We fit out the maths gallery of a science museum and its touring school stand. We want a tabletop robot that solves a visitor's own Rubik's cube in front of an audience.

1. Volume: 10 robots a year.
2. It takes an ordinary, unmodified 57 mm 3x3 cube of up to 110 g, put in and taken out by hand. The stiffest cubes we see need 0.12 N m to turn a layer.
3. It reads the scrambled cube and solves it by itself, without a network or a separate computer, within 90 s of the start press.
4. On its shelf it takes at most 220 mm of width and 400 mm of depth with the supply plug in. At no moment of a solve is it taller than 360 mm.
5. Mass is at most 2.5 kg, so that a presenter can carry it with other things.
6. It travels in a padded case with 230 mm clear height, with nothing taken off. In the case it must not rest on anything that can snap.
7. It runs from the laptop chargers already on site: 19.5 V, 120 W, 7.4 x 5.0 mm barrel plug with sense pin.
8. One press takes the supply off everything that moves the cube, within 0.5 s and even if the software has hung.
9. It shows two four-digit figures, solve time and move count, legible at 1.5 m.
10. Duty is indoors at 10 to 30 °C, up to 20 solves an hour, six hours a day.
11. Museum staff reach the electronics without tools, and whatever they open stays open by itself.
12. We expect a short-run workshop with lathe, mill, laser cutter, printers for several plastics, wood router, saws and an electronics bench, with outside suppliers for sheet metal, mouldings, castings, circuit boards and finishing.

---

**What a solve asks of the machine**

An unmodified cube can only be held by its outside. The robot must turn one layer against the other two, bring any face to that layer, and see all six faces. The loads are small: 0.12 N m to turn a stiff layer, and 0.11 kg x 9.81 = 1.1 N to lift a cube. A solve takes about 20 layer turns, so 90 s leaves roughly 4 s for each turn with its repositioning.

**Three moves instead of a ring of grippers**

Four grippers that each turn and slide would be quick, but they need eight drives. At 220 g for a small stepper that is 1.76 kg of the 2.5 kg allowed.

I use three drives. A cradle holds the lowest layer and turns about its own axis. A cover drops over the two upper layers and holds them while the cradle turns. With the cover up, a lever tips the cube on to its next face. Cradle and lever together bring any face down.

**A sloping deck brings the cube back**

On a level deck a tipped cube stays where it falls, and a fourth drive must push it home. I lean the deck back 15°, so that the cube tips forward over the cradle's lip and slides back by its own weight.

The slope has two sides. The cube balances at 45 + 15 = 60° from the deck, so a steeper deck asks more of the lever. It also slides only below a friction of tan 15° = 0.27, which bare printed plastic may exceed. The cradle's floor therefore carries self-adhesive PTFE film.

**Turning the cradle**

A 180° servo would have to unwind between moves. A NEMA 17 stepper turns endlessly and drives the cradle directly.

- Needed: 0.12 N m for the layer, plus about 0.01 N m to reach 450°/s in 0.1 s.
- Available: 0.2 N m running, 0.28 N m peak.

The motor's own bearings carry cradle and cube, under 2 N. A steel flange hub grips the shaft with two set screws and drives the stem through four M3 screws on a 16 mm circle, at 0.28 / (4 x 0.008) = 9 N each. The hub slides on the shaft before it is clamped, so a 6 mm gauge between lid and cradle sets the height. A slotted disk in a photo switch marks the four rests.

The 58.5 mm pockets let a 57 mm cube turn about 1.6° in the cradle and as much in the cover. The software must overturn each layer by that play and come back.

**Holding the upper layers, and seeing the cube**

The cover swings on an axis 68 mm behind the cradle's and 62 mm above the lid. A standard metal-geared servo drives its right side, and an M6 bolt carries its left. Shut, it stands 3° above level with its pocket square to the cube and its skirts just under 3 mm above the turning layer. A post stops it one degree lower.

The layer's 0.12 N m reaches the two pivots as a couple, 0.12 / 0.056 = 2 N each. Lifting the cover with its camera takes about 0.09 kg x 9.81 x 0.07 m = 0.06 N m, against the servo's 0.6 N m running torque.

A fixed mast for the camera would stand where hands and cover pass. I put the camera on the cover's front end, which swings it to its reading angle.

**Tipping the cube**

The lever pivots 63 mm behind the cradle's axis and 40 mm up, so its tip moves forward as it rises. At rest its finger lies in a recess of the lid, 3 mm under the cradle. It comes up through one of four slots in the cradle's floor.

A servo on the lever's own axis needs 46 mm up to its horn face, plus the 12 mm lever. The bracket is 42.5 mm wide inside. The servo therefore sits behind the bracket and pushes through a 70 mm link. Crank and lever turn through nearly equal angles, so even with the cube's whole weight on the tip the servo needs about 1.1 N x 0.049 m = 0.054 N m on average, and 0.067 N m where the linkage gears it worst. It has 0.6 N m.

**Box and feet**

The panels add up to 0.17 m². In 1.5 mm steel they weigh 2.0 kg, which leaves too little for the rest. In 8 mm plywood they weigh about 0.9 kg, take wood screws anywhere, and are routed without tooling. Eight dowel pins locate the walls on the bottom, and twenty 2.5 x 25 screws hold them.

The box is a 7° wedge, and two front feet add 8°. The feet fold back for travel, and the box's front then rests on short pedestals 12 mm thick.

The bottom panel runs on 50 mm behind the box and carries the rear pads near its end. With the pads under the rear wall, a push of about 2.6 N on the open lid's edge would tip so light a robot. Further back, they lie about 96 mm behind its centre of mass, and the lid's edge, 352 mm up, bears about 19.1 N x 96 / 352 = 5.2 N.

**Prints at ten a year**

Ten a year does not carry a mould. The holders, bracket, cover, cradle, lever and feet are printed in PETG, with heat-set inserts where machine screws thread into them. The pivots of cover, lever and link are drilled to size. The motor support is ASA, because the motor's face may reach 70 °C, close to where PETG softens. Eight slots in the bottom let air in under the motor.

**Supply, stop and leads**

The charger feeds a driver board with a 5 A fuse. One converter gives 5.1 V for a Raspberry Pi 4, a second 6 V for the servos. A solve draws about 30 W, and both servos stalled about 60 W.

The stepper driver and the servo converter hang behind one electronic switch, held on by a latch. Either front button clears the latch without the software. The switch also opens between solves, so the stepper cools.

All leads from the lid cross to the box in loops at its rear edge, where the hinges are. The camera's ribbon runs along the cover's top, loops behind the bracket and drops through a slot in the lid.

**Assembly and service**

Computer and boards go on the bottom panel while it lies flat, then the walls stand on their dowels. The lid is built as a unit with motor, bracket, servos and cover, and is hinged on last. It lifts by hand. A cord holds it at 78°, 10° past its balance point.

A strap of hook-and-loop tape on the front keeps the lid shut and peels off by hand. Without it the robot could only be carried upright. Turned over, the lid and all it carries, about 0.9 kg, pull at the front edge with 0.9 x 9.81 x 165 / 292 = 5 N. The tape grips on 5 cm², which at a cautious 5 N/cm² in shear holds 25 N.

**Check against the brief**

- Ten a year: met, no piece needs a mould. The workshop routs and prints, and a supplier makes the driver board.
- Cube of 57 mm and 110 g, 0.12 N m: met on torque, 0.13 needed against 0.2 N m. The flip is to be tested.
- Solve in 90 s: to be tested. I estimate 50 to 60 s: about 1.5 s of motion and 1 s of settling per turn, plus reading. Camera and computer are aboard, so it needs no network.
- Shelf: met, 180 of 220 mm wide and about 340 of 400 mm deep with the plug.
- Height: met, about 329 of 360 mm with the cover upright.
- Mass: met by estimate, 1.95 of 2.5 kg.
- Case: met, about 200 of 230 mm with feet folded and cover shut. Even the whole weight sideways on one pedestal gives 19.1 N x 14 mm / 170 mm³ = 1.6 N/mm², and PETG bears some 20 across its layers.
- Charger: met, about 60 of 120 W at worst, through a 7.4 x 5.0 mm socket.
- Stop: to be tested. I estimate about 0.1 s of the 0.5 s allowed.
- Figures at 1.5 m: met. Digits 9.1 mm high subtend 21 arc minutes, and ISO 9241-303 asks at least 16.
- Duty: motor temperature and wear of the printed pivots are to be tested. The life of servos and camera ribbon isn't shown: 120 solves a day make about 2400 cover strokes, to be set against their makers' figures before release.
- Service: met, with a weakness. By the sum above, a push of more than about 5.2 N on the open lid's edge can still tip the robot. What knock it bears is to be tested, and until then staff must steady the box. This risk is unresolved: the bottom panel must run further back, for which the shelf leaves about 60 mm, and the museum must say what push to expect.

The flip is the least certain function. The lever tips the cube to about 64°, only 4° past its balance point, and the slide home depends on the friction of cube and film. It needs trials with worn and sticky cubes.

design.py (build123d, millimetres) builds the pieces and their assembly, and ends with product, the parts list, where each made piece names the folder of its shop programs. Its other words: bodies: what moves as one, the first standing still; joins: how the copies of a body hold; joints: a tree, each at 0 in the pose drawn; stops: copies that meet at the end of a range; loops: pins that close a linkage; cables: drawn only; order: each copy with the way it comes from, and how far; show: about six seconds of the product at work; slings: cloth or cord fast to two bodies; yearly: how many are made in a year; spec: the ratings, loads, sizes and flows of such a product; drives: what moves each axis; tools: tool points with their payload. Part 1 of 3:

FILE: design.py
"""Rubik's cube solver robot: a cradle, a cover and a flipping lever on a sloping plywood box."""

from math import cos, hypot, pi, radians, sin, tan

from build123d import *


# Deck frame: x right, y back, z up from the lid, origin on the cradle's axis.
# Base frame: x right, y back along the bottom panel from its front edge, z up from its inner face.

# Box
PLY = 8
BOX_WIDTH, BOX_LENGTH = 180, 290
DECK_TILT, WEDGE = 15, 7
FRONT_Y, FLOOR_Z = -80, -91.5
FRONT_GAP, REAR_GAP = 4, 2
REAR_Y = FRONT_Y + BOX_LENGTH
FRONT_TOP, REAR_TOP = -PLY - FRONT_GAP, -PLY - REAR_GAP
BOTTOM_LENGTH = 342  # runs on 50 behind the box, so that a knock on the open lid is less apt to tip it
WALL_X = (BOX_WIDTH - PLY) / 2
PAD_WIDTH, PAD_LENGTH, PAD_CORNER = 10, 23, 0.5
FRONT_SCREW_Z = (-22, -52, -82)
REAR_SCREW_Z = (-20, -40)  # the lower one leaves room for a screwdriver over the bottom panel
SIDE_SCREW_Y, END_SCREW_X, END_SCREW_Y = (105, 178, 261), 40, (5, 288.6)
DOWEL_D, DOWEL_LENGTH, DOWEL_SUNK, DOWEL_HOLES = 2.5, 12, 5.5, (2.4, 2.8)  # tight in the bottom, free in the walls
SIDE_DOWEL_Y, END_DOWEL_X = (55, 220), 65
VENT, VENT_X, VENT_Y = (50, 6), 30, (64, 76, 88, 100)  # air comes in under the stepper and leaves by the gap under the lid
DISPLAY_X, DISPLAY_Z = 23, (-33, -68)
DISPLAY_WINDOW, DISPLAY_HOLES = (31.6, 15.4), (38, 20)
ROUTER_RADIUS = 1.6
BUTTON_X, POWER_BUTTON_Z, START_BUTTON_Z = -57, -33, -66
POWER_BUTTON_D, START_BUTTON_D, BUTTON_PLAY = 16, 12, 0.4
LEAD_HOLE_D, LEAD_HOLES = 9, ((18.5, 60), (-56, 104))
RIBBON_SLOT, RIBBON_SLOT_AT = (21, 4), (-24.5, 184)
HINGE_X, HINGE_LENGTH, HINGE_DEPTH, HINGE_LEAF, HINGE_KNUCKLE = 66, 30, 28, 1.5, 2.5
HINGE_SCREW_PITCH, BOX_LEAF_HOLE, LID_LEAF_HOLE = 18, 8, 23
CLIP_SIZE, CLIP_WALL, CLIP_X, CLIP_Y = (16, 10, 8), 1.5, (-53, 65), 170
LID_AXIS = (0, REAR_Y + HINGE_KNUCKLE, REAR_TOP)
LID_OPEN = 78  # a cord holds the lid 10 degrees past its balance point
STAY_D, STAY_X, STAY_LID_Y, STAY_FLOOR_Y = 2, -76, 95, 185
EYE_D, EYE_WIRE, EYE_HEIGHT, EYE_THREAD, EYE_PILOT = 6.3, 2.3, 4.8, (3, 6.5), 2
CATCH_X, CATCH_WIDTH, CATCH_THICK, CATCH_LAP, CATCH_PATCH_Z, CATCH_END = -20, 25, 1.5, 20, (-36, -16), -44

# Screws
WOOD_D, WOOD_HEAD, WOOD_CLEAR, WOOD_PILOT = 2.5, 5, 2.8, 1.7
BOX_SCREW, LONG_SCREW, SHORT_SCREW, HINGE_SCREW = 25, 13, 10, 8
THICK_TAB, THIN_TAB = 6, 4
BOARD_PILOT, PRINT_PILOT, BOARD_SCREW, DISPLAY_SCREW = 1.5, 1.75, 13, 6.5
M3_CLEAR, M3_RUN, M5_RUN, M6_RUN = 3.4, 3.3, 5.3, 6.3
M3_INSERT, M6_INSERT, INSERT_PROUD = (4, 6), (8, 8), 0.3
M3_WASHER, WAVE_GAP = (3.2, 7, 0.5), 0.7
PRESS, SLIP = 0.04, 0.2

# Feet
BUMPER_D, BUMPER_HEIGHT = 10, 3
BUMPER_RADIUS = ((BUMPER_D / 2) ** 2 + BUMPER_HEIGHT**2) / (2 * BUMPER_HEIGHT)
REAR_BUMPER_X, REAR_BUMPER_Y = 84, 335
FOOT_WIDTH, FOOT_THICK, FOOT_LUG = 16, 11, 4
FOOT_TOE = 6  # the pad lies so far ahead of the pivot, which puts the foot 17 degrees past plumb
FOOT_X, FOOT_Y, FOOT_DROP = 74, 36, FOOT_THICK / 2
FOOT_LENGTH = (REAR_BUMPER_Y - FOOT_Y + FOOT_TOE) * tan(radians(DECK_TILT - WEDGE)) - FOOT_DROP
FOOT_HINGE_WIDTH = FOOT_WIDTH + 2 * FOOT_LUG
FOOT_HINGE_HOLES, FOOT_HINGE_DEPTH, PEDESTAL_Y, PEDESTAL_HEIGHT = ((-6, -14), (6, -14), (0, 59)), 10.5, 48, 15
FORK_SLIT = 1

# Cube
CUBE, CUBE_EDGE = 57, 1.5
CUBIE, STICKER, STICKER_THICK = CUBE / 3, 16, 0.2
CUBE_LEAN = 17

# Cradle
CRADLE_Z, CRADLE_FLOOR_Z, CRADLE_WALL_Z, CRADLE_RIM_Z = 6, 12, 19, 27
POCKET, CRADLE_BODY, CRADLE_RIM, CRADLE_LIP = 58.5, 63, 80, 2
CRADLE_BUTTRESS, CRADLE_CORNER = (71, 59, 2), (1.5, 4)
CRADLE_GAP = (32, 46)
POCKET_WALL_Z = 23  # high enough that the cube tips before it climbs
LEVER_SLOT, LEVER_SLOT_START = 16, 20
# The flipped cube slides home on PTFE film; on the bare print the 15 degree slope overcomes a friction of 0.27 only
LINER_THICK, LINER_SIZE, LINER_NOTCH, LINER_CORNER = 0.6, POCKET - 0.5, (LEVER_SLOT_START - 0.5, LEVER_SLOT + 1), 1  # 0.5 of film and its adhesive
STEM_D, STEM_HOLE_D, STEM_BORE = 30, 33, (5.1, 11)
SPIGOT_D, SPIGOT_HEIGHT, RIB_WIDTH, RIB_SPAN = 12, 5.2, 3, 17
DISK_D, DISK_THICK, DISK_Z, DISK_SLOT = 60, 2, -11.6, (8, 2.5)
RIB_HEIGHT, FLUTE_DEPTH = 4, 4

# Stepper, NEMA 17, and its support
MOTOR_SQUARE, MOTOR_LENGTH, MOTOR_HOLES, MOTOR_PILOT = 42.3, 34, 31, 22
SHAFT_D, SHAFT_FLAT, SHAFT_LENGTH = 5, 4.5, 24
MOTOR_Z = CRADLE_Z - 28
SUPPORT_THICK, SUPPORT_POSTS, SUPPORT_POST_D = 4, 58, 11
PEG_D, PEG_HEIGHT, PEG_HOLE, PEGS = 4, 3, 4.4, ((-14, -34), (-14, 34))
SENSOR_X, SENSOR_FORK, SENSOR_ARM, SENSOR_RECESS = 24, (13, 6, 12), 3, 2.5
SENSOR_BOARD, SENSOR_HOLE_Y, SENSOR_HOLE_Z = (22, 9.5), 7.5, 5

# Flange hub for a 5 mm shaft. Its set screws are tightened with a 6 mm gauge between lid and cradle
HUB_Z, HUB_LENGTH, HUB_BOSS, HUB_FLANGE, HUB_CIRCLE = -7, 12, 10, (22, 2), 16
SET_SCREW, SET_SCREW_Z, KEY_WAY = 4, -16, 6

# Standard servo, 40 x 20, with a 25-tooth spline and a clamping horn
SERVO_LENGTH, SERVO_WIDTH, SERVO_NOSE = 40, 20, 10
SERVO_EAR_Z, SERVO_EAR_THICK, SERVO_EAR, SERVO_TOP, SERVO_BOSS = 27.5, 3, 7, 37, 40
SERVO_HOLE_X, SERVO_HOLE_Y = (-14.25, 34.25), 5
SPLINE_D, SPLINE_TEETH, SPLINE_TOP = 5.9, 25, 44
HORN_HUB, HORN_HEIGHT, HORN_ARM, HORN_SOCKET, HORN_WEB = 13, 5.5, 3, 3.5, 1
HORN_HOLES, HORN_TIP, HORN_TAIL, HORN_CLAMP_X = (20, 24), 7, (10.3, 9), -7.3
HORN_Z = SPLINE_TOP - HORN_SOCKET
HORN_FACE = HORN_Z + HORN_HEIGHT
SERVO_SCREWS = ((0, -1), (1, -1), (1, 1))
SERVO_POST, SERVO_POST_WIDTH = 9, 8

# Cover: u runs from its pivot to its front wall, v toward its top
COVER_Y, COVER_Z, COVER_OPEN = 68, 62, 57
# Degrees above level at which it holds the cube, with its skirts 2.9 over the turning layer, and at which it meets its stop
COVER_SHUT, COVER_STOP = 3, 2
COVER_EDGE = 1
COVER_WIDTH, COVER_TOP, COVER_SKIRT, COVER_END_SKIRT = 70, 14, -30.5, -20
COVER_FRONT, COVER_BACK, COVER_WALL = 101, -16, 4
COVER_OUTLINE = ((COVER_FRONT, COVER_TOP), (-10, COVER_TOP), (COVER_BACK, 8), (COVER_BACK, -10), (-5, -19), (18, COVER_SKIRT), (84, COVER_SKIRT), (91, COVER_END_SKIRT), (COVER_FRONT, COVER_END_SKIRT))
REAR_WALL_RAKE, LEAD_IN = 6, (2.5, 5)
RAIL_WIDTH, RAIL_THICK = 5.5, 3
RIBBON_WAYS, RIBBON_WAY, RIBBON_V = 15, (17, 1.8), 11.9  # slots for the 16 mm camera ribbon
STICKER_DISC_D, STICKER_DISC_THICK = 38, 0.5
HORN_BOSS, ACCESS_D = (15, 9, 4.5), 6.5
PIVOT_BOSS = (16, 2.5)
DOVETAIL, DOVETAIL_TOP = (32, 37, 3), 9
TONGUE_WIDTH, TONGUE_THICK, TONGUE_LENGTH, TONGUE_GAP, BARB, BARB_V = 16, 2.2, 22, 1, 0.8, -16.5
BARB_LEAD, BARB_HOLD = 40, 60

# Camera holder and camera
FLANGE_WIDTH, FLANGE_FRONT, HOLDER_TOP = 48, 107, 15
ARM_WIDTH, ARM_WALL, ARM_BOTTOM, ARM_WINDOW = 26, 3, -23, 135
ARM_OUTLINE = ((FLANGE_FRONT, ARM_BOTTOM), (147.5, ARM_BOTTOM), (147.5, -20), (132, -2.5), (130, 6.5), (121, HOLDER_TOP), (FLANGE_FRONT, HOLDER_TOP))
PLATE_ROOT, PLATE_ANGLE, PLATE_LENGTH, PLATE_THICK = (144, -20), 11, 32, 3.5
CAMERA_BOARD, CAMERA_HOLES, LENS_Y = (25, 24, 1), (21, 12.5), -16
RIVET_D, RIVET_LENGTH, RIVET_GRIP = 1.75, 10, PLATE_THICK + CAMERA_BOARD[2]

# Hinge bracket, from the foot of the cover's axis
BRACKET_WIDTH, BRACKET_FRONT, BRACKET_REAR, BRACKET_TOP = 57, -11, 42, 50
BRACKET_WALLS, BRACKET_FOOT_WIDTH, BRACKET_FOOT_FRONT = (8, 6.5), 90, -17
BRACKET_SCREW_X, BRACKET_SCREW_Y = 38, (-10, 12, 34)
SHELF, LUG_THICK, STOP_POST = 5, 5, (5.5, 8, 35)
TIE_Z, TIE_WIDTH, TIE_THICK, TIE_Y, TIE_ROOM = (16, 32), 2.5, 1, -4, 2.6

# Lever, link and lever servo
LEVER_Y, LEVER_Z, LEVER_WIDTH, LEVER_HUB, LEVER_PLAY = 63, 40, 12, 13, 0.4
# The tip swings on a radius of 49 and tips the cube by 64 degrees: a longer one pushes it up the front lips
LEVER_TIP, LEVER_SOLE, LEVER_FINGER = -27.5, -41.5, 4.5
# At rest the finger lies in a recess of the lid, 3 below the cradle and 1.5 above the recess's floor
LEVER_RECESS, LEVER_RECESS_Y, LEVER_RECESS_DEPTH = (LEVER_SLOT, 34), 50, 3
LEVER_PIN, LINK_EYE, LINK_X, LINK_THICK, LINK_PLAY = (12, -24), 10, 2.3, 6.4, 0.3
LINK_BORE, SLEEVE_D, SLEEVE_BORE, SLEEVE_LENGTH = 4.3, 4, 3.1, LINK_THICK + 2 * LINK_PLAY
CRANK_Y, CRANK_Z, CRANK, CRANK_REST, CRANK_SWING = 129, 14.2, HORN_HOLES[1], 35, 90
FLIP_STROKE = 85  # the cube goes over from 68 to 76 degrees on, by the liner's friction
CRANK_PIN = (CRANK_Y + CRANK * sin(radians(CRANK_REST)), CRANK_Z + CRANK * cos(radians(CRANK_REST)))
LINK_PIN = (LEVER_Y + LEVER_PIN[0], LEVER_Z + LEVER_PIN[1])
LINK_LENGTH = hypot(CRANK_PIN[0] - LINK_PIN[0], CRANK_PIN[1] - LINK_PIN[1])
LEVER_SERVO_X = LINK_X - LINK_PLAY - HORN_FACE
HOLDER_SCREWS = ((-5.5, -6), (-5.5, 34), (33.5, 43))

# Electrics on the bottom panel
PCB, SPACER, SPACER_D = 1.6, 5, 5
SPACER_SEAT_D, SPACER_SEAT = 5.2, 1
COMPUTER_AT, COMPUTER_SIZE, COMPUTER_BOARD_Z = (-8, 168), (88, 56, 24.5), 7
STRAP_WALL, STRAP_GRIP, STRAP_SCREW_X = 3, 6, 36
BOARD_AT, BOARD_SIZE, BOARD_HOLES, BOARD_HOLE_D = (58, 165), (44, 100), (36, 92), 2.7
CONVERTER_AT, CONVERTER_SIZE, CONVERTER_HOLES = ((-8, 232), (-28, 262)), (54, 23), (48, 17)
SERVO_DRIVER_AT, SERVO_DRIVER_SIZE, SERVO_DRIVER_HOLES = (-65, 140), (62, 25), (56, 19)
HEADER_PITCH, HEADER_PIN, HEADER_BASE, PLUG_HEIGHT = 2.54, 0.64, 2.5, 14
SOCKET_X, SOCKET_Z, SOCKET_SQUARE, SOCKET_LENGTH, SOCKET_HOLE_D, SOCKET_SCREWS = 28, -34, 12, 18, 20, 32
BARREL_D, BARREL_LENGTH = 7.4, 12
BOARD_SOCKETS = {"supply": (0, 43), "computer feed": (-13, 33), "servo feed": (-2, 32), "motor": (16, 9), "computer": (-15.5, -21), "photo switch": (13, -10),
                 "upper display": (-1, -26), "lower display": (13.5, -26), "power button": (-1, -34), "start button": (13.5, -34), "servo driver": (0, -43)}

LOW = (Align.CENTER, Align.CENTER, Align.MIN)
HIGH = (Align.CENTER, Align.CENTER, Align.MAX)
SIDES = (-1, 1)
COVER_SIDE = Plane((0, 0, 0), x_dir=(0, -1, 0), z_dir=(-1, 0, 0))
COVER_SIDE_SHUT = Plane(Rot(COVER_SHUT, 0, 0) * COVER_SIDE.location)
CAMERA_PLATE = Plane((0, -PLATE_ROOT[0], PLATE_ROOT[1]), x_dir=(1, 0, 0), z_dir=(0, -cos(radians(PLATE_ANGLE)), sin(radians(PLATE_ANGLE))))


def floor_z(y):
    """Height of the bottom panel's inner face in the deck frame."""
    return FLOOR_Z + (y - FRONT_Y) * tan(radians(WEDGE))


def corners(size, at=(0, 0)):
    return [(at[0] + i * size[0] / 2, at[1] + j * size[1] / 2) for i in SIDES for j in SIDES]


def span(x, y, z, mode=Mode.ADD):
    """A block between the given limits."""
    with Locations((min(x), min(y), min(z))):
        Box(abs(x[1] - x[0]), abs(y[1] - y[0]), abs(z[1] - z[0]), align=Align.MIN, mode=mode)


def drill(places, d, depth):
    """Holes that go in along -z of each place."""
    with Locations(*places):
        Cylinder(d / 2, depth, align=HIGH, mode=Mode.SUBTRACT)


def countersink(places, depth):
    """Seats for 2.5 mm countersunk wood screws."""
    with Locations(*places):
        CounterSinkHole(WOOD_CLEAR / 2, WOOD_HEAD / 2 + 0.1, depth, counter_sink_angle=90)


def seat(place):
    """A wood screw lies 0.1 below the rim of its seat."""
    return place * Pos(0, 0, -0.1)


UNDER = Rot(180, 0, 0)
TO_RIGHT, TO_LEFT, TO_FRONT, TO_REAR = Rot(0, 90, 0), Rot(0, -90, 0), Rot(90, 0, 0), Rot(-90, 0, 0)

# Places in the deck frame
IN_BASE = Pos(0, FRONT_Y, FLOOR_Z) * Rot(WEDGE, 0, 0)
IN_FRONT = Pos(0, FRONT_Y + PLY, FRONT_TOP) * TO_FRONT
IN_REAR = Plane((0, REAR_Y - PLY, REAR_TOP), x_dir=(-1, 0, 0), z_dir=(0, 1, 0)).location
IN_SIDE = [Pos(i * WALL_X - PLY / 2, FRONT_Y + PLY, FRONT_TOP) * Plane.YZ.location for i in SIDES]
IN_BOTTOM = IN_BASE * Pos(0, 0, -PLY)
IN_LID = Pos(0, 0, -PLY)
IN_BRACKET = Pos(0, COVER_Y, 0)
IN_COVER = Pos(0, COVER_Y, COVER_Z) * Rot(-COVER_OPEN, 0, 0)
IN_CAMERA = IN_COVER * CAMERA_PLATE.location * Pos(0, LENS_Y, PLATE_THICK)
IN_HOLDER = Pos(LEVER_SERVO_X, CRANK_Y, 0)
IN_SERVO = [Pos(COVER_WIDTH / 2 - HORN_FACE, COVER_Y, COVER_Z) * Plane.YZ.location, Pos(LEVER_SERVO_X, CRANK_Y, CRANK_Z) * Plane.YZ.location]
IN_OUTPUT = [IN_SERVO[0] * Rot(0, 0, 180 - COVER_OPEN), IN_SERVO[1] * Rot(0, 0, 90 - CRANK_REST)]
IN_HORN = [place * Pos(0, 0, HORN_Z) for place in IN_OUTPUT]
IN_FOOT_HINGE = [IN_BOTTOM * Pos(i * FOOT_X, FOOT_Y, 0) for i in SIDES]
IN_FOOT = [place * Pos(0, 0, -FOOT_DROP) for place in IN_FOOT_HINGE]
IN_DISPLAY = [Pos(DISPLAY_X, FRONT_Y + PLY, z) * TO_FRONT for z in DISPLAY_Z]
IN_BUTTON = [Pos(BUTTON_X, FRONT_Y, z) * TO_FRONT for z in (POWER_BUTTON_Z, START_BUTTON_Z)]
IN_OUTER_HOLDER = Pos(SOCKET_X, REAR_Y, SOCKET_Z) * TO_REAR
IN_INNER_HOLDER = Pos(SOCKET_X, REAR_Y - PLY, SOCKET_Z) * TO_FRONT * Rot(0, 0, 90)
IN_SOCKET = IN_OUTER_HOLDER * Pos(0, 0, 2)
IN_COMPUTER = IN_BASE * Pos(*COMPUTER_AT) * Rot(0, 0, -90)
IN_STRAP = [IN_BASE * Pos(*COMPUTER_AT) * Rot(0, 0, turn) * Pos(0, -COMPUTER_SIZE[0] / 2, 0) for turn in (0, 180)]
IN_BOARD = IN_BASE * Pos(*BOARD_AT, SPACER)
IN_CONVERTER = [IN_BASE * Pos(*at, SPACER) for at in CONVERTER_AT]
IN_SERVO_DRIVER = IN_BASE * Pos(*SERVO_DRIVER_AT, SPACER) * Rot(0, 0, -90)
IN_HINGE = [Pos(i * HINGE_X, *LID_AXIS[1:]) for i in SIDES]
IN_EYE = [IN_BASE * Pos(STAY_X, STAY_FLOOR_Y), IN_LID * Pos(STAY_X, STAY_LID_Y) * UNDER]
IN_SENSOR = Pos(SENSOR_X, 0, MOTOR_Z + SUPPORT_THICK)
IN_SHAFT = Rot(0, 0, 180)
HUB_HOLES = [Rot(0, 0, 90 * k) * Pos(HUB_CIRCLE / 2, 0) for k in range(4)]
SET_SCREW_WAYS = [Pos(0, 0, SET_SCREW_Z) * turn for turn in (TO_LEFT, TO_FRONT)]

LIP_Y = CRADLE_RIM / 2 - CRADLE_LIP
CUBE_SEAT_Y, CUBE_AXIS_Z = CUBE / 2 - CUBE_EDGE, CRADLE_FLOOR_Z + CUBE_EDGE
CUBE_AXIS_Y = (cos(radians(CUBE_LEAN)) * (CRADLE_RIM_Z - CUBE_AXIS_Z) + CUBE_EDGE) / sin(radians(CUBE_LEAN)) - LIP_Y
IN_CUBE = Pos(0, CUBE_AXIS_Y, CUBE_AXIS_Z) * Rot(-CUBE_LEAN, 0, 0) * Pos(0, -CUBE_SEAT_Y, -CUBE_EDGE)

# Heads of the screws that go into wood, in the deck frame
FRONT_SCREWS = [Pos(i * WALL_X, FRONT_Y, z) * TO_FRONT for i in SIDES for z in FRONT_SCREW_Z]
REAR_SCREWS = [Pos(i * WALL_X, REAR_Y, z) * TO_REAR for i in SIDES for z in REAR_SCREW_Z]
SIDE_SCREWS = [IN_BOTTOM * Pos(i * WALL_X, y) * UNDER for i in SIDES for y in SIDE_SCREW_Y]
END_SCREWS = [IN_BOTTOM * Pos(i * END_SCREW_X, y) * UNDER for y in END_SCREW_Y for i in SIDES]
SIDE_DOWELS = [IN_BASE * Pos(i * WALL_X, y, -DOWEL_SUNK) for i in SIDES for y in SIDE_DOWEL_Y]
END_DOWELS = [IN_BASE * Pos(i * END_DOWEL_X, y, -DOWEL_SUNK) for y in END_SCREW_Y for i in SIDES]
FOOT_HINGE_SCREWS = [place * Pos(x, y, -THIN_TAB) * UNDER for place in IN_FOOT_HINGE for x, y in FOOT_HINGE_HOLES]
SOCKET_HOLDER_SCREWS = [place * Pos(i * SOCKET_SCREWS / 2, 0, THIN_TAB) for place in (IN_OUTER_HOLDER, IN_INNER_HOLDER) for i in SIDES]
STRAP_SCREWS = [place * Pos(i * STRAP_SCREW_X, (STRAP_GRIP - STRAP_WALL) / 2, THIN_TAB) for place in IN_STRAP for i in SIDES]
SUPPORT_SCREWS = [Pos(x, y, -PLY - THICK_TAB) * UNDER for x, y in corners((SUPPORT_POSTS, SUPPORT_POSTS))]
BRACKET_SCREWS = [IN_BRACKET * Pos(i * BRACKET_SCREW_X, y, THICK_TAB) for i in SIDES for y in BRACKET_SCREW_Y]
SERVO_HOLDER_SCREWS = [IN_HOLDER * Pos(x, y, THIN_TAB) for x, y in HOLDER_SCREWS]
ON_BOX_LEAF = [Pos(i * HINGE_SCREW_PITCH / 2, HINGE_LEAF - HINGE_KNUCKLE, -BOX_LEAF_HOLE) * TO_REAR for i in SIDES]
ON_LID_LEAF = [Pos(i * HINGE_SCREW_PITCH / 2, -LID_LEAF_HOLE, REAR_GAP - HINGE_LEAF) * UNDER for i in SIDES]
BOX_HINGE_SCREWS, LID_HINGE_SCREWS = ([place * head for place in IN_HINGE for head in heads] for heads in (ON_BOX_LEAF, ON_LID_LEAF))
DISPLAY_SCREWS = [place * Pos(x, y, -PCB) * UNDER for place in IN_DISPLAY for x, y in corners(DISPLAY_HOLES)]
BOARD_SCREWS = [place * Pos(x, y, PCB) for place, holes in ((IN_BOARD, BOARD_HOLES), (IN_CONVERTER[0], CONVERTER_HOLES), (IN_CONVERTER[1], CONVERTER_HOLES), (IN_SERVO_DRIVER, SERVO_DRIVER_HOLES)) for x, y in corners(holes)]


def seen_from(panel, heads):
    return [panel.inverse() * head for head in heads]


def dowel_holes(panel, dowels):
    return seen_from(panel, [place * UNDER for place in dowels]), DOWEL_HOLES[1], DOWEL_LENGTH + 1, DOWEL_SUNK


def edge_screws(panel, heads):
    return seen_from(panel, heads), WOOD_PILOT, BOX_SCREW + 1, PLY


# Pilot holes of each panel: screw heads, diameter, length of the screw, and what lies between head and panel
PILOTS = {
    "bottom": [(seen_from(IN_BOTTOM, FOOT_HINGE_SCREWS + STRAP_SCREWS), WOOD_PILOT, SHORT_SCREW, THIN_TAB), (seen_from(IN_BOTTOM, BOARD_SCREWS), BOARD_PILOT, BOARD_SCREW, SPACER + PCB),
               (seen_from(IN_BOTTOM, IN_EYE[:1]), EYE_PILOT, EYE_THREAD[1], 0), (seen_from(IN_BOTTOM, [place * Pos(0, 0, DOWEL_SUNK) for place in SIDE_DOWELS + END_DOWELS]), DOWEL_HOLES[0], DOWEL_SUNK, 0)],
    "front": [edge_screws(IN_FRONT, END_SCREWS[:2]), dowel_holes(IN_FRONT, END_DOWELS[:2]), (seen_from(IN_FRONT, DISPLAY_SCREWS), BOARD_PILOT, DISPLAY_SCREW, PCB)],
    "rear": [edge_screws(IN_REAR, END_SCREWS[2:]), dowel_holes(IN_REAR, END_DOWELS[2:]), (seen_from(IN_REAR, SOCKET_HOLDER_SCREWS), WOOD_PILOT, SHORT_SCREW, THIN_TAB), (seen_from(IN_REAR, BOX_HINGE_SCREWS), WOOD_PILOT, HINGE_SCREW, HINGE_LEAF)],
    "side": [edge_screws(IN_SIDE[0], FRONT_SCREWS[:3] + REAR_SCREWS[:2] + SIDE_SCREWS[:3]), dowel_holes(IN_SIDE[0], SIDE_DOWELS[:2])],
    "lid": [(seen_from(IN_LID, SUPPORT_SCREWS + BRACKET_SCREWS), WOOD_PILOT, LONG_SCREW, THICK_TAB), (seen_from(IN_LID, SERVO_HOLDER_SCREWS), WOOD_PILOT, SHORT_SCREW, THIN_TAB), (seen_from(IN_LID, LID_HINGE_SCREWS), WOOD_PILOT, HINGE_SCREW, HINGE_LEAF),
            (seen_from(IN_LID, IN_EYE[1:]), EYE_PILOT, EYE_THREAD[1], 0), ([Pos(at) * UNDER for at in PEGS], PEG_HOLE, PEG_HEIGHT + 0.5, 0)],
}
SPACER_SEATS = seen_from(IN_BOTTOM, [head * Pos(0, 0, -PCB - SPACER) for head in BOARD_SCREWS])
VENTS = [(i * VENT_X, y) for i in SIDES for y in VENT_Y]
SIDE_LENGTH = BOX_LENGTH - 2 * PLY
SIDE_OUTLINE = [(0, 0), (0, floor_z(FRONT_Y + PLY) - FRONT_TOP), (SIDE_LENGTH, floor_z(REAR_Y - PLY) - FRONT_TOP), (SIDE_LENGTH, REAR_TOP - FRONT_TOP), (PAD_LENGTH - PLY, 0)]
SENSOR_POCKET = (SENSOR_FORK[0] + 2 * ROUTER_RADIUS, SENSOR_FORK[1] + 2)
SENSOR_POCKET_AT = (SENSOR_X + SENSOR_FORK[0] / 2, 0)


def pilot_holes(panel):
    for heads, d, length, _ in PILOTS[panel]:
        drill(heads, d, length + 0.1)


# ---------------------------------------------------------------- plywood box


def make_bottom_panel():
    with BuildPart() as panel:
        span((-BOX_WIDTH / 2, BOX_WIDTH / 2), (0, BOTTOM_LENGTH), (0, PLY))
        countersink(seen_from(IN_BOTTOM, SIDE_SCREWS + END_SCREWS), PLY)
        pilot_holes("bottom")
        drill(SPACER_SEATS, SPACER_SEAT_D, SPACER_SEAT)
        with BuildSketch():
            with Locations(*VENTS):
                RectangleRounded(*VENT, ROUTER_RADIUS)
        extrude(amount=PLY, mode=Mode.SUBTRACT)
    return panel.part


def end_panel_section(top, inner_y, outer_y):
    """Section of an end panel, whose lower edge is bevelled to the wedge."""
    with BuildSketch(Plane.YZ) as section:
        Polygon((0, 0), (0, PLY), (floor_z(outer_y) - top, PLY), (floor_z(inner_y) - top, 0), align=None)
    return section.sketch


def make_front_panel():
    with BuildPart() as panel:
        extrude(end_panel_section(FRONT_TOP, FRONT_Y + PLY, FRONT_Y), BOX_WIDTH / 2, both=True)
        with BuildSketch():
            with Locations(*[(DISPLAY_X, z - FRONT_TOP) for z in DISPLAY_Z]):
                RectangleRounded(*DISPLAY_WINDOW, ROUTER_RADIUS)
            for z, d in ((POWER_BUTTON_Z, POWER_BUTTON_D), (START_BUTTON_Z, START_BUTTON_D)):
                with Locations((BUTTON_X, z - FRONT_TOP)):
                    Circle((d + BUTTON_PLAY) / 2)
        extrude(amount=PLY, mode=Mode.SUBTRACT)
        countersink(seen_from(IN_FRONT, FRONT_SCREWS), PLY)
        pilot_holes("front")
    return panel.part


def make_rear_panel():
    with BuildPart() as panel:
        extrude(end_panel_section(REAR_TOP, REAR_Y - PLY, REAR_Y), BOX_WIDTH / 2, both=True)
        drill([(-SOCKET_X, SOCKET_Z - REAR_TOP, PLY)], SOCKET_HOLE_D, PLY)
        countersink(seen_from(IN_REAR, REAR_SCREWS), PLY)
        pilot_holes("rear")
    return panel.part


def make_side_panel():
    with BuildPart() as panel:
        with BuildSketch():
            Polygon(*SIDE_OUTLINE, align=None)
        extrude(amount=PLY)
        pilot_holes("side")
    return panel.part


def make_lid():
    with BuildPart() as lid:
        with BuildSketch():
            with Locations((0, FRONT_Y + BOX_LENGTH / 2)):
                Rectangle(BOX_WIDTH, BOX_LENGTH)
            Circle(STEM_HOLE_D / 2, mode=Mode.SUBTRACT)
            with Locations(*LEAD_HOLES):
                Circle(LEAD_HOLE_D / 2, mode=Mode.SUBTRACT)
            with Locations(RIBBON_SLOT_AT):
                RectangleRounded(*RIBBON_SLOT, ROUTER_RADIUS, mode=Mode.SUBTRACT)
        extrude(amount=PLY)
        with BuildSketch():
            with Locations(SENSOR_POCKET_AT):
                RectangleRounded(*SENSOR_POCKET, ROUTER_RADIUS)
        extrude(amount=SENSOR_RECESS, mode=Mode.SUBTRACT)
        with BuildSketch(Plane.XY.offset(PLY)):
            with Locations((0, LEVER_RECESS_Y)):
                RectangleRounded(*LEVER_RECESS, ROUTER_RADIUS)
        extrude(amount=-LEVER_RECESS_DEPTH, mode=Mode.SUBTRACT)
        pilot_holes("lid")
    return lid.part


def make_lid_pad():
    with BuildPart() as pad:
        with BuildSketch():
            RectangleRounded(PAD_WIDTH, PAD_LENGTH, PAD_CORNER)
        extrude(amount=FRONT_GAP)
    return pad.part


# ---------------------------------------------------------------- printed pieces of the box


def make_foot():
    half, shoulder = FOOT_THICK / 2, FOOT_DROP - FOOT_HINGE_DEPTH
    front = -half - FOOT_TOE
    with BuildPart() as foot:
        with BuildSketch(Plane.YZ):
            Polygon((-half, -2), (-half, shoulder), (front, shoulder), (front, -FOOT_LENGTH), (half, -FOOT_LENGTH), (half, -2), (half - 0.3, 0), (0.3 - half, 0), align=None)
            Circle(half - 0.3)
            Circle(M3_RUN / 2, mode=Mode.SUBTRACT)
        extrude(amount=FOOT_WIDTH / 2, both=True)
        chamfer(foot.edges().filter_by(Axis.Y).group_by(Axis.Z)[0], 2.5)
    return foot.part


def make_foot_hinge():
    half, stop = FOOT_HINGE_WIDTH / 2, -FOOT_THICK / 2
    with BuildPart() as hinge:
        span((-half, half), (FOOT_HINGE_HOLES[0][1] - 5, FOOT_HINGE_HOLES[-1][1] + 5), (-THIN_TAB, 0))
        fillet(hinge.edges().filter_by(Axis.Z), 4)
        # fork, closed in front by the wall that the foot leans on
        span((-half, half), (stop - FOOT_LUG, -stop), (-FOOT_HINGE_DEPTH, -THIN_TAB))
        chamfer(hinge.edges().filter_by(Axis.X).group_by(Axis.Z)[0].sort_by(Axis.Y)[-1], 2.5)
        span((-FOOT_WIDTH / 2, FOOT_WIDTH / 2), (stop, -stop), (-FOOT_HINGE_DEPTH, 0), Mode.SUBTRACT)
        # a slit frees one cheek, so that the bolt squeezes the foot
        span((FOOT_WIDTH / 2, half), (stop - FORK_SLIT, stop), (-FOOT_HINGE_DEPTH, 0), Mode.SUBTRACT)
        # window that the foot folds into
        span((-FOOT_WIDTH / 2 - 0.5, FOOT_WIDTH / 2 + 0.5), (-stop, FOOT_LENGTH + BUMPER_HEIGHT + 1), (-THIN_TAB, 0), Mode.SUBTRACT)
        drill([Pos(half, 0, -FOOT_DROP) * TO_RIGHT], M3_CLEAR, FOOT_HINGE_WIDTH)
        # pedestal for the pad that the box stands on when the foot is folded
        with Locations((0, PEDESTAL_Y, 0)):
            Cylinder(BUMPER_D / 2 + 1, PEDESTAL_HEIGHT, align=HIGH)
        countersink([Pos(x, y, -THIN_TAB) * UNDER for x, y in FOOT_HINGE_HOLES], THIN_TAB)
    return hinge.part


def socket_flange():
    with BuildSketch() as flange:
        Circle(SOCKET_HOLE_D / 2 + 1.5)
        SlotCenterToCenter(SOCKET_SCREWS, 10)
    return flange.sketch


def make_outer_socket_holder():
    with BuildPart() as holder:
        extrude(socket_flange(), THIN_TAB)
        Cylinder(SOCKET_HOLE_D / 2 - SLIP, PLY / 2, align=HIGH)
        chamfer(holder.edges().group_by(Axis.Z)[0], 0.5)
        with Locations((0, 0, 2)):
            Box(SOCKET_SQUARE + 2 * SLIP, SOCKET_SQUARE + 2 * SLIP, PLY, align=HIGH, mode=Mode.SUBTRACT)
        drill([(0, 0, THIN_TAB)], BARREL_D + 1, THIN_TAB)
        countersink([(i * SOCKET_SCREWS / 2, 0, THIN_TAB) for i in SIDES], THIN_TAB)
    return holder.part


def make_inner_socket_holder():
    depth = SOCKET_LENGTH - PLY - 2
    with BuildPart() as holder:
        extrude(socket_flange(), THIN_TAB)
        with BuildSketch():
            RectangleRounded(SOCKET_SQUARE + 5, SOCKET_SQUARE + 5, 3)
        extrude(amount=depth + 3)
        Box(SOCKET_SQUARE + 2 * SLIP, SOCKET_SQUARE + 2 * SLIP, depth, align=LOW, mode=Mode.SUBTRACT)
        # window for the three solder tags
        Box(SOCKET_SQUARE + 2 * SLIP, SOCKET_SQUARE - 4, depth + 3, align=LOW, mode=Mode.SUBTRACT)
        countersink([(i * SOCKET_SCREWS / 2, 0, THIN_TAB) for i in SIDES], THIN_TAB)
    return holder.part


def computer_holder(window_width, window_z):
    """A strap over one end of the computer's case, with an end wall."""
    half, high = COMPUTER_SIZE[1] / 2 + SLIP, COMPUTER_SIZE[2]
    with BuildPart() as holder:
        span((-half - STRAP_WALL, half + STRAP_WALL), (-STRAP_WALL, STRAP_GRIP), (0, high + STRAP_WALL))
        fillet(holder.edges().filter_by(Axis.Y).group_by(Axis.Z)[-1], 2)
        span((-STRAP_SCREW_X - 4.5, STRAP_SCREW_X + 4.5), (-STRAP_WALL, STRAP_GRIP), (0, THIN_TAB))
        span((-half, half), (0, STRAP_GRIP), (0, high), Mode.SUBTRACT)
        span((-window_width / 2, window_width / 2), (-STRAP_WALL, 0), window_z, Mode.SUBTRACT)
        countersink([(i * STRAP_SCREW_X, (STRAP_GRIP - STRAP_WALL) / 2, THIN_TAB) for i in SIDES], THIN_TAB)
    return holder.part


def make_front_computer_holder():
    return computer_holder(54, (COMPUTER_BOARD_Z, COMPUTER_SIZE[2]))


def make_back_computer_holder():
    return computer_holder(20, (3, 13))


# ---------------------------------------------------------------- cradle axis


def make_motor_support():
    high = -PLY - MOTOR_Z
    back, cheek = SENSOR_X + SENSOR_FORK[0], SENSOR_FORK[1] / 2 + SLIP
    with BuildPart() as support:
        with BuildSketch():
            RectangleRounded(SUPPORT_POSTS + SUPPORT_POST_D, SUPPORT_POSTS + SUPPORT_POST_D, SUPPORT_POST_D / 2)
            with Locations((back - 4, 0)):
                RectangleRounded(14, SENSOR_BOARD[0] + 2, 2)
            Circle(MOTOR_PILOT / 2 + SLIP, mode=Mode.SUBTRACT)
            with Locations(*corners((MOTOR_HOLES, MOTOR_HOLES))):
                Circle(M3_CLEAR / 2, mode=Mode.SUBTRACT)
        extrude(amount=SUPPORT_THICK)
        with Locations(*corners((SUPPORT_POSTS, SUPPORT_POSTS))):
            Cylinder(SUPPORT_POST_D / 2, high, align=LOW)
        # stiffening ribs, and the way through one for the key of the hub's second set screw
        for i in SIDES:
            span((-SUPPORT_POSTS / 2, SUPPORT_POSTS / 2), (i * (DISK_D / 2 + 1.5), i * (SUPPORT_POSTS + SUPPORT_POST_D) / 2), (0, high))
        span((-KEY_WAY / 2, KEY_WAY / 2), (-SUPPORT_POSTS, -DISK_D / 2), (SUPPORT_THICK, high), Mode.SUBTRACT)
        # two pegs set it in the lid, and only one way round
        with Locations(*PEGS):
            Cylinder(PEG_D / 2 + 1.5, high, align=LOW)
            Cylinder(PEG_D / 2, high + PEG_HEIGHT, align=LOW)
        chamfer(support.edges().group_by(Axis.Z)[-1], 0.6)
        with BuildSketch():
            for i in SIDES:
                Polygon(*[(x, i * y) for x, y in ((DISK_D / 2 + 1, cheek), (back - 0.8, cheek), (back, cheek + 0.8), (back, SENSOR_BOARD[0] / 2 + 1), (DISK_D / 2 + 1, SENSOR_BOARD[0] / 2 + 1))[::i]], align=None)
        extrude(amount=high - 1)
        drill([Pos(back, i * SENSOR_HOLE_Y, SUPPORT_THICK + SENSOR_HOLE_Z) * TO_RIGHT for i in SIDES], PRINT_PILOT, back - DISK_D / 2)
        heads = [Pos(x, y, high - THICK_TAB) * UNDER for x, y in corners((SUPPORT_POSTS, SUPPORT_POSTS))]
        countersink(heads, high)
    return support.part


def ribbed_spigot(grow):
    with BuildSketch() as spigot:
        Circle((SPIGOT_D + grow) / 2)
        for turn in (45, 135):
            Rectangle(RIB_SPAN + grow, RIB_WIDTH + grow, rotation=turn)
    return spigot.sketch


def make_cradle_stem():
    high = CRADLE_Z - HUB_Z
    with BuildPart() as stem:
        Cylinder(STEM_D / 2, high, align=LOW)
        chamfer(stem.edges().group_by(Axis.Z)[0], 0.5)
        extrude(Pos(0, 0, high) * ribbed_spigot(-SLIP), SPIGOT_HEIGHT)
        chamfer(stem.edges().group_by(Axis.Z)[-1], 0.5)
        # recesses for the disk's ribs
        with PolarLocations(STEM_D / 2, 4, 45):
            Box(2 * FLUTE_DEPTH, RIB_WIDTH, RIB_HEIGHT + 0.5, align=LOW, mode=Mode.SUBTRACT)
        # the tip of the NEMA 17 motor's 5 mm shaft centres it; the hub drives it through four inserts
        drill([UNDER], *STEM_BORE)
        Cone(STEM_BORE[0] / 2 + 0.5, STEM_BORE[0] / 2 - 0.5, 1, align=LOW, mode=Mode.SUBTRACT)
        drill([place * UNDER for place in HUB_HOLES], M3_INSERT[0], M3_INSERT[1] + 1.5)
    return stem.part


def make_slotted_disk():
    bore, collar = HUB_FLANGE[0] / 2 + 0.3, HUB_Z - DISK_Z
    with BuildPart() as disk:
        with BuildSketch():
            Circle(DISK_D / 2)
            with PolarLocations(DISK_D / 2, 4):
                Rectangle(2 * DISK_SLOT[0], DISK_SLOT[1], mode=Mode.SUBTRACT)
        extrude(amount=-DISK_THICK)
        # a collar round the hub's flange seats on the stem, and four ribs key it there
        Cylinder(STEM_D / 2, collar, align=LOW)
        with BuildSketch(Plane.XY.offset(collar)):
            with PolarLocations((STEM_D / 2 + bore) / 2, 4, 45):
                Rectangle(STEM_D / 2 - bore - SLIP, RIB_WIDTH - SLIP)
        extrude(amount=RIB_HEIGHT)
        chamfer(disk.edges().group_by(Axis.Z)[-1], 0.4)
        drill([(0, 0, collar)], 2 * bore, collar + DISK_THICK)
    return disk.part


def make_cradle():
    floor, wall, rim = (z - CRADLE_Z for z in (CRADLE_FLOOR_Z - LINER_THICK, CRADLE_WALL_Z, CRADLE_RIM_Z))
    with BuildPart() as cradle:
        for z, size, corner in ((0, CRADLE_BODY, 0), (wall - 2, CRADLE_BODY, 0), (rim - 0.8, CRADLE_RIM, 1), (rim, CRADLE_RIM, 1)):
            with BuildSketch(Plane.XY.offset(z)):
                RectangleRounded(size, size, CRADLE_CORNER[corner])
        loft(ruled=True)
        # buttresses under the flared lips
        with BuildSketch():
            for turn in (0, 90):
                RectangleRounded(*CRADLE_BUTTRESS, rotation=turn)
        extrude(amount=wall + 3)
        for z, size in ((floor, POCKET), (POCKET_WALL_Z - CRADLE_Z, POCKET), (rim, 2 * LIP_Y)):
            with BuildSketch(Plane.XY.offset(z)):
                Rectangle(size, size)
        loft(ruled=True, mode=Mode.SUBTRACT)
        # gaps between the four corner posts
        for plane in (Plane.XZ, Plane.YZ):
            with BuildSketch(plane):
                low, top = CRADLE_GAP[0] / 2, CRADLE_GAP[1] / 2
                Polygon((-low, floor), (low, floor), (low, wall - 2), (top, rim), (-top, rim), (-low, wall - 2), align=None)
            extrude(amount=CRADLE_RIM, both=True, mode=Mode.SUBTRACT)
        # slots that the lever rises through
        with BuildSketch():
            with PolarLocations(LEVER_SLOT_START + CRADLE_BODY / 4, 4):
                RectangleRounded(CRADLE_BODY / 2, LEVER_SLOT, 3)
        extrude(amount=floor, mode=Mode.SUBTRACT)
        extrude(ribbed_spigot(0), floor, mode=Mode.SUBTRACT)
    return cradle.part


def liner_corners():
    """A square with a notch at each of the lever's slots, clockwise from the rear left corner."""
    half, root, side = LINER_SIZE / 2, LINER_NOTCH[0], LINER_NOTCH[1] / 2
    quarter = [(-half, half), (-side, half), (-side, root), (side, root), (side, half)]
    return [(x * c + y * s, y * c - x * s) for c, s in ((1, 0), (0, 1), (-1, 0), (0, -1)) for x, y in quarter]


def make_cradle_liner():
    with BuildPart() as liner:
        with BuildSketch() as outline:
            Polygon(*liner_corners()[::-1], align=None)
            fillet(outline.vertices(), LINER_CORNER)
        extrude(amount=LINER_THICK)
    return liner.part


# ---------------------------------------------------------------- bracket, lever and cover

BRACKET_EAR_X = COVER_WIDTH / 2 - HORN_FACE + SERVO_EAR_Z
BRACKET_INSERTS = [(BRACKET_EAR_X, SERVO_HOLE_X[end], COVER_Z + side * SERVO_HOLE_Y) for end, side in SERVO_SCREWS]
HOLDER_INSERTS = [(SERVO_EAR_Z, SERVO_HOLE_X[end], CRANK_Z + side * SERVO_HOLE_Y) for end, side in SERVO_SCREWS]


def make_hinge_bracket():
    half, fork = BRACKET_WIDTH / 2, LEVER_WIDTH / 2 + LEVER_PLAY
    left, right = -half + BRACKET_WALLS[0], half - BRACKET_WALLS[1]
    pivot, bed = LEVER_Y - COVER_Y, COVER_Z - SERVO_WIDTH / 2 - SLIP
    nose, tail = -SERVO_NOSE - SLIP, SERVO_LENGTH - SERVO_NOSE + SLIP
    with BuildPart() as bracket:
        # feet
        for x in ((-BRACKET_FOOT_WIDTH / 2, left), (right, BRACKET_FOOT_WIDTH / 2)):
            span(x, (BRACKET_FOOT_FRONT, BRACKET_REAR), (0, THICK_TAB))
        fillet(bracket.edges().filter_by(Axis.Z).group_by(Axis.Y)[0], 3)
        # post on the left foot, whose top stops the cover's edge
        with BuildSketch():
            wide, deep = STOP_POST[:2]
            Polygon((left, BRACKET_FOOT_FRONT + deep + wide), (-half, BRACKET_FOOT_FRONT + deep + wide), (-half - wide, BRACKET_FOOT_FRONT + deep), (-half - wide, BRACKET_FOOT_FRONT), (-half, BRACKET_FOOT_FRONT), (-half, BRACKET_FRONT), (left, BRACKET_FRONT), align=None)
        extrude(amount=STOP_POST[2])
        with BuildSketch(Plane(Pos(-half, 0, COVER_Z) * Rot(-COVER_STOP, 0, 0) * COVER_SIDE.location)):
            Polygon(*COVER_OUTLINE, align=None)
        extrude(amount=wide, mode=Mode.SUBTRACT)
        # right wall, low so that the servo's screws can be reached
        span((right, half), (BRACKET_FRONT, BRACKET_REAR), (0, BRACKET_TOP))
        # left wall, with the cover's pivot
        with BuildSketch(Plane.YZ.offset(-half)):
            Polygon((BRACKET_FRONT, 0), (BRACKET_REAR, 0), (BRACKET_REAR, bed), (7, COVER_Z + 8.5), (BRACKET_FRONT, COVER_Z), align=None)
            with Locations((0, COVER_Z)):
                Circle(-BRACKET_FRONT)
        extrude(amount=BRACKET_WALLS[0])
        # shelf under the servo
        span((left, right), (pivot + LEVER_HUB, BRACKET_REAR), (bed - SHELF, bed))
        # lugs of the lever
        for x in (fork, -fork - LUG_THICK):
            with BuildSketch(Plane.YZ.offset(x)):
                Polygon((pivot, LEVER_Z - LEVER_HUB / 2), (pivot + 8, LEVER_Z - LEVER_HUB / 2), (tail, bed - SHELF), (tail, bed), (pivot, bed), (pivot - LEVER_HUB / 2, bed), (pivot - LEVER_HUB / 2, LEVER_Z), align=None)
                with Locations((pivot, LEVER_Z)):
                    Circle(LEVER_HUB / 2)
            extrude(amount=LUG_THICK)
        # posts for the servo's ears
        span((fork, BRACKET_EAR_X), (tail, BRACKET_REAR), (bed, COVER_Z + SERVO_WIDTH / 2))
        span((fork, BRACKET_EAR_X), (nose - SERVO_POST_WIDTH, nose), (bed - 3.5, COVER_Z - 0.5))
        span((fork, BRACKET_EAR_X), (nose, pivot + LEVER_HUB), (bed - 3.5, bed))
        drill([Pos(at) * TO_RIGHT for at in BRACKET_INSERTS], M3_INSERT[0], SERVO_POST)
        drill([Pos(left, 0, COVER_Z) * TO_RIGHT], M6_RUN, BRACKET_WALLS[0])
        drill([Pos(fork + LUG_THICK, pivot, LEVER_Z) * TO_RIGHT], M5_RUN, 2 * (fork + LUG_THICK))
        # ways in for the lever's bolt and for a socket on its nut
        with BuildSketch(Plane.YZ.offset(right)):
            with Locations((pivot - 5, LEVER_Z)):
                SlotCenterToCenter(10, 9.5)
        extrude(amount=BRACKET_WALLS[1], mode=Mode.SUBTRACT)
        with BuildSketch(Plane.YZ.offset(left)):
            with Locations((pivot - 5, LEVER_Z)):
                SlotCenterToCenter(10, 14)
        extrude(amount=-BRACKET_WALLS[0], mode=Mode.SUBTRACT)
        drill([Pos(-half, pivot, LEVER_Z) * TO_RIGHT], 14, wide)
        # slots for the ties of the servo's lead
        for z in TIE_Z:
            span((right, half), (TIE_Y - TIE_THICK, TIE_Y + 1), (z - 1.6, z + 1.6), Mode.SUBTRACT)
        countersink([(i * BRACKET_SCREW_X, y, THICK_TAB) for i in SIDES for y in BRACKET_SCREW_Y], THICK_TAB)
    return bracket.part


def make_lever_servo_holder():
    nose, tail = -SERVO_NOSE - SLIP, SERVO_LENGTH - SERVO_NOSE + SLIP
    with BuildPart() as holder:
        span((HOLDER_SCREWS[0][0] - 5, SERVO_TOP + 1.5), (nose - SERVO_POST_WIDTH, HOLDER_SCREWS[2][1] + 5), (0, THIN_TAB))
        fillet(holder.edges().filter_by(Axis.Z), 3)
        for y in ((nose - SERVO_POST_WIDTH, nose), (tail, tail + SERVO_POST_WIDTH)):
            span((SERVO_EAR_Z - SERVO_POST, SERVO_EAR_Z), y, (0, CRANK_Z + SERVO_WIDTH / 2))
        drill([Pos(at) * TO_RIGHT for at in HOLDER_INSERTS], M3_INSERT[0], SERVO_POST)
        countersink([(x, y, THIN_TAB) for x, y in HOLDER_SCREWS], THIN_TAB)
    return holder.part


LEVER_BOSS_X = LINK_X - LINK_PLAY


def make_lever():
    finger = LEVER_SOLE + LEVER_FINGER
    with BuildPart() as lever:
        with BuildSketch(Plane.YZ.offset(-LEVER_WIDTH / 2)) as profile:
            Polygon((-5, 0), (-5, -21), (-15, finger), (LEVER_TIP, finger), (LEVER_TIP, LEVER_SOLE), (-2, LEVER_SOLE), (LEVER_PIN[0] + 3, LEVER_PIN[1] - 4), (LEVER_PIN[0] + 4.5, LEVER_PIN[1] + 2), (6, 0), align=None)
            fillet(profile.vertices().group_by(Axis.X)[0], 2.2)
            Circle(LEVER_HUB / 2)
            with Locations(LEVER_PIN):
                Circle(LINK_EYE / 2 + 0.5)
            Circle(M5_RUN / 2, mode=Mode.SUBTRACT)
        extrude(amount=LEVER_WIDTH)
        # room for the link and its eye, over the whole swing
        with BuildSketch(Plane.YZ.offset(LEVER_BOSS_X)):
            with Locations(LEVER_PIN):
                Circle(LINK_EYE / 2 + 1.5)
                Polygon((-5, -10), (12, -10), (14, 16), (-5, 24), (-6.3, 1), align=None)
        extrude(amount=LEVER_WIDTH, mode=Mode.SUBTRACT)
        drill([Pos(LEVER_BOSS_X, *LEVER_PIN) * TO_RIGHT], M3_INSERT[0], LEVER_WIDTH)
    return lever.part

def make_link():
    with BuildPart() as link:
        with BuildSketch():
            with Locations((LINK_LENGTH / 2, 0)):
                Rectangle(LINK_LENGTH, LINK_EYE - 3)
            with Locations((0, 0), (LINK_LENGTH, 0)):
                Circle(LINK_EYE / 2)
                Circle(LINK_BORE / 2, mode=Mode.SUBTRACT)
        extrude(amount=LINK_THICK)
    return link.part


def horn_outline(grow):
    with BuildSketch() as outline:
        Circle(HORN_HUB / 2 + grow)
        Polygon((0, -5 - grow), (HORN_HOLES[1], -HORN_TIP / 2 - grow), (HORN_HOLES[1], HORN_TIP / 2 + grow), (0, 5 + grow), align=None)
        with Locations((HORN_HOLES[1], 0)):
            Circle(HORN_TIP / 2 + grow)
        Rectangle(HORN_TAIL[0] + grow, HORN_TAIL[1] + 2 * grow, align=(Align.MAX, Align.CENTER))
    return outline.sketch


def dovetail(grow):
    """The rail on the cover's front wall, which ends in a slope at its top."""
    root, crown, high = DOVETAIL[0] / 2 + grow, DOVETAIL[1] / 2 + 2 * grow, DOVETAIL[2] + grow
    with BuildPart() as rail:
        with BuildSketch(Plane.XY.offset(COVER_END_SKIRT)):
            Polygon((-root, -COVER_FRONT), (-crown, -COVER_FRONT - high), (crown, -COVER_FRONT - high), (root, -COVER_FRONT), align=None)
        extrude(amount=DOVETAIL_TOP - COVER_END_SKIRT)
        with BuildSketch(COVER_SIDE):
            Polygon((COVER_FRONT, DOVETAIL_TOP), (COVER_FRONT + high, DOVETAIL_TOP - high), (COVER_FRONT + high, DOVETAIL_TOP), align=None)
        extrude(amount=crown, both=True, mode=Mode.SUBTRACT)
    return rail.part


def barb():
    """Section of the camera holder's barb and of its notch in the rail: it goes on with about 10 N, and lets go at about 13 N."""
    tip, high = COVER_FRONT + DOVETAIL[2] - BARB, BARB + SLIP
    with BuildSketch(COVER_SIDE) as section:
        Polygon((tip + high, BARB_V - high / tan(radians(BARB_LEAD)) - 0.4), (tip + high, BARB_V + high / tan(radians(BARB_HOLD)) + 0.4), (tip, BARB_V + 0.4), (tip, BARB_V - 0.4), align=None)
    return section.sketch


PIVOT_BOSS_X = -COVER_WIDTH / 2 - PIVOT_BOSS[1]


def make_cover():
    half, inner = COVER_WIDTH / 2, POCKET / 2
    front, rear = COVER_Y + inner, COVER_Y - inner
    horn_side = Plane((half, 0, 0), x_dir=(0, -1, 0), z_dir=(-1, 0, 0))
    with BuildPart() as cover:
        with BuildSketch(COVER_SIDE) as side:
            Polygon(*COVER_OUTLINE, align=None)
            fillet(side.vertices().filter_by_position(Axis.X, COVER_BACK, 20).filter_by_position(Axis.Y, COVER_SKIRT, COVER_TOP - 1), 8)
        extrude(amount=half, both=True)
        chamfer(cover.faces().filter_by(Plane.YZ).edges(), COVER_EDGE)
        # pocket for the cube, square to it when shut; the rear wall is raked so that it swings clear
        above, below, mouth = COVER_TOP + 10, COVER_SKIRT - 5, COVER_END_SKIRT + COVER_FRONT * sin(radians(COVER_SHUT))
        with BuildSketch(COVER_SIDE_SHUT):
            Polygon((front, above), (rear, above), (rear, 0), (rear - REAR_WALL_RAKE, COVER_END_SKIRT), (rear - REAR_WALL_RAKE - COVER_WALL, COVER_END_SKIRT), (rear - COVER_WALL, 0), (rear - COVER_WALL, above),
                    (COVER_BACK - 5, above), (COVER_BACK - 5, below), (front + LEAD_IN[0], below), (front + LEAD_IN[0], mouth), (front, mouth + LEAD_IN[1]), align=None)
        extrude(amount=inner, both=True, mode=Mode.SUBTRACT)
        with BuildSketch(Plane.XZ):
            Polygon((-inner - LEAD_IN[0], COVER_SKIRT), (inner + LEAD_IN[0], COVER_SKIRT), (inner, COVER_SKIRT + LEAD_IN[1]), (-inner, COVER_SKIRT + LEAD_IN[1]), align=None)
        extrude(amount=COVER_FRONT, mode=Mode.SUBTRACT)
        # rails beside the camera's ribbon, and its way through both end walls
        for i in SIDES:
            span((i * RIBBON_WAY[0] / 2, i * (RIBBON_WAY[0] / 2 + RAIL_WIDTH)), (-COVER_FRONT, -rear), (COVER_TOP - RAIL_THICK, COVER_TOP))
        span((-RIBBON_WAY[0] / 2, RIBBON_WAY[0] / 2), (-COVER_FRONT, 0), (RIBBON_V - RIBBON_WAY[1] / 2, RIBBON_V + RIBBON_WAY[1] / 2), Mode.SUBTRACT)
        add(dovetail(0))
        extrude(barb(), TONGUE_WIDTH / 2 + TONGUE_GAP, both=True, mode=Mode.SUBTRACT)
        # seat of the horn, with room for its clamp screw, and the boss that takes the horn's tip
        extrude(horn_side * horn_outline(SLIP), half - inner, dir=(-1, 0, 0), mode=Mode.SUBTRACT)
        span((inner, half), (-HORN_CLAMP_X - 2.8, HORN_TAIL[0] + SLIP), (-HORN_TAIL[1] / 2 - 3, 0), Mode.SUBTRACT)
        with Locations(Pos(half, -HORN_HOLES[1], 0) * TO_RIGHT):
            Cone(HORN_BOSS[0] / 2, HORN_BOSS[1] / 2, HORN_BOSS[2], align=LOW)
        drill([Pos(half + HORN_BOSS[2], -HORN_HOLES[1], 0) * TO_RIGHT], M3_CLEAR, HORN_BOSS[2])
        # way in for the servo's front screw
        drill([Rot(COVER_OPEN, 0, 0) * Pos(half, SERVO_HOLE_X[0], -SERVO_HOLE_Y) * TO_RIGHT], ACCESS_D, half - inner)
        # boss for the M6 insert of the left pivot
        with Locations(Pos(-half, 0, 0) * TO_LEFT):
            Cone(PIVOT_BOSS[0] / 2 + PIVOT_BOSS[1], PIVOT_BOSS[0] / 2, PIVOT_BOSS[1], align=LOW)
        drill([Pos(PIVOT_BOSS_X, 0, 0) * TO_LEFT], M6_INSERT[0], -PIVOT_BOSS_X - inner)
        with Locations(Pos(PIVOT_BOSS_X, 0, 0) * TO_RIGHT):
            Cone(M6_INSERT[0] / 2 + 0.5, M6_INSERT[0] / 2 - 0.5, 1, align=LOW, mode=Mode.SUBTRACT)
    return cover.part


CAMERA_RIVETS = corners(CAMERA_HOLES, (0, -CAMERA_HOLES[1] / 2))
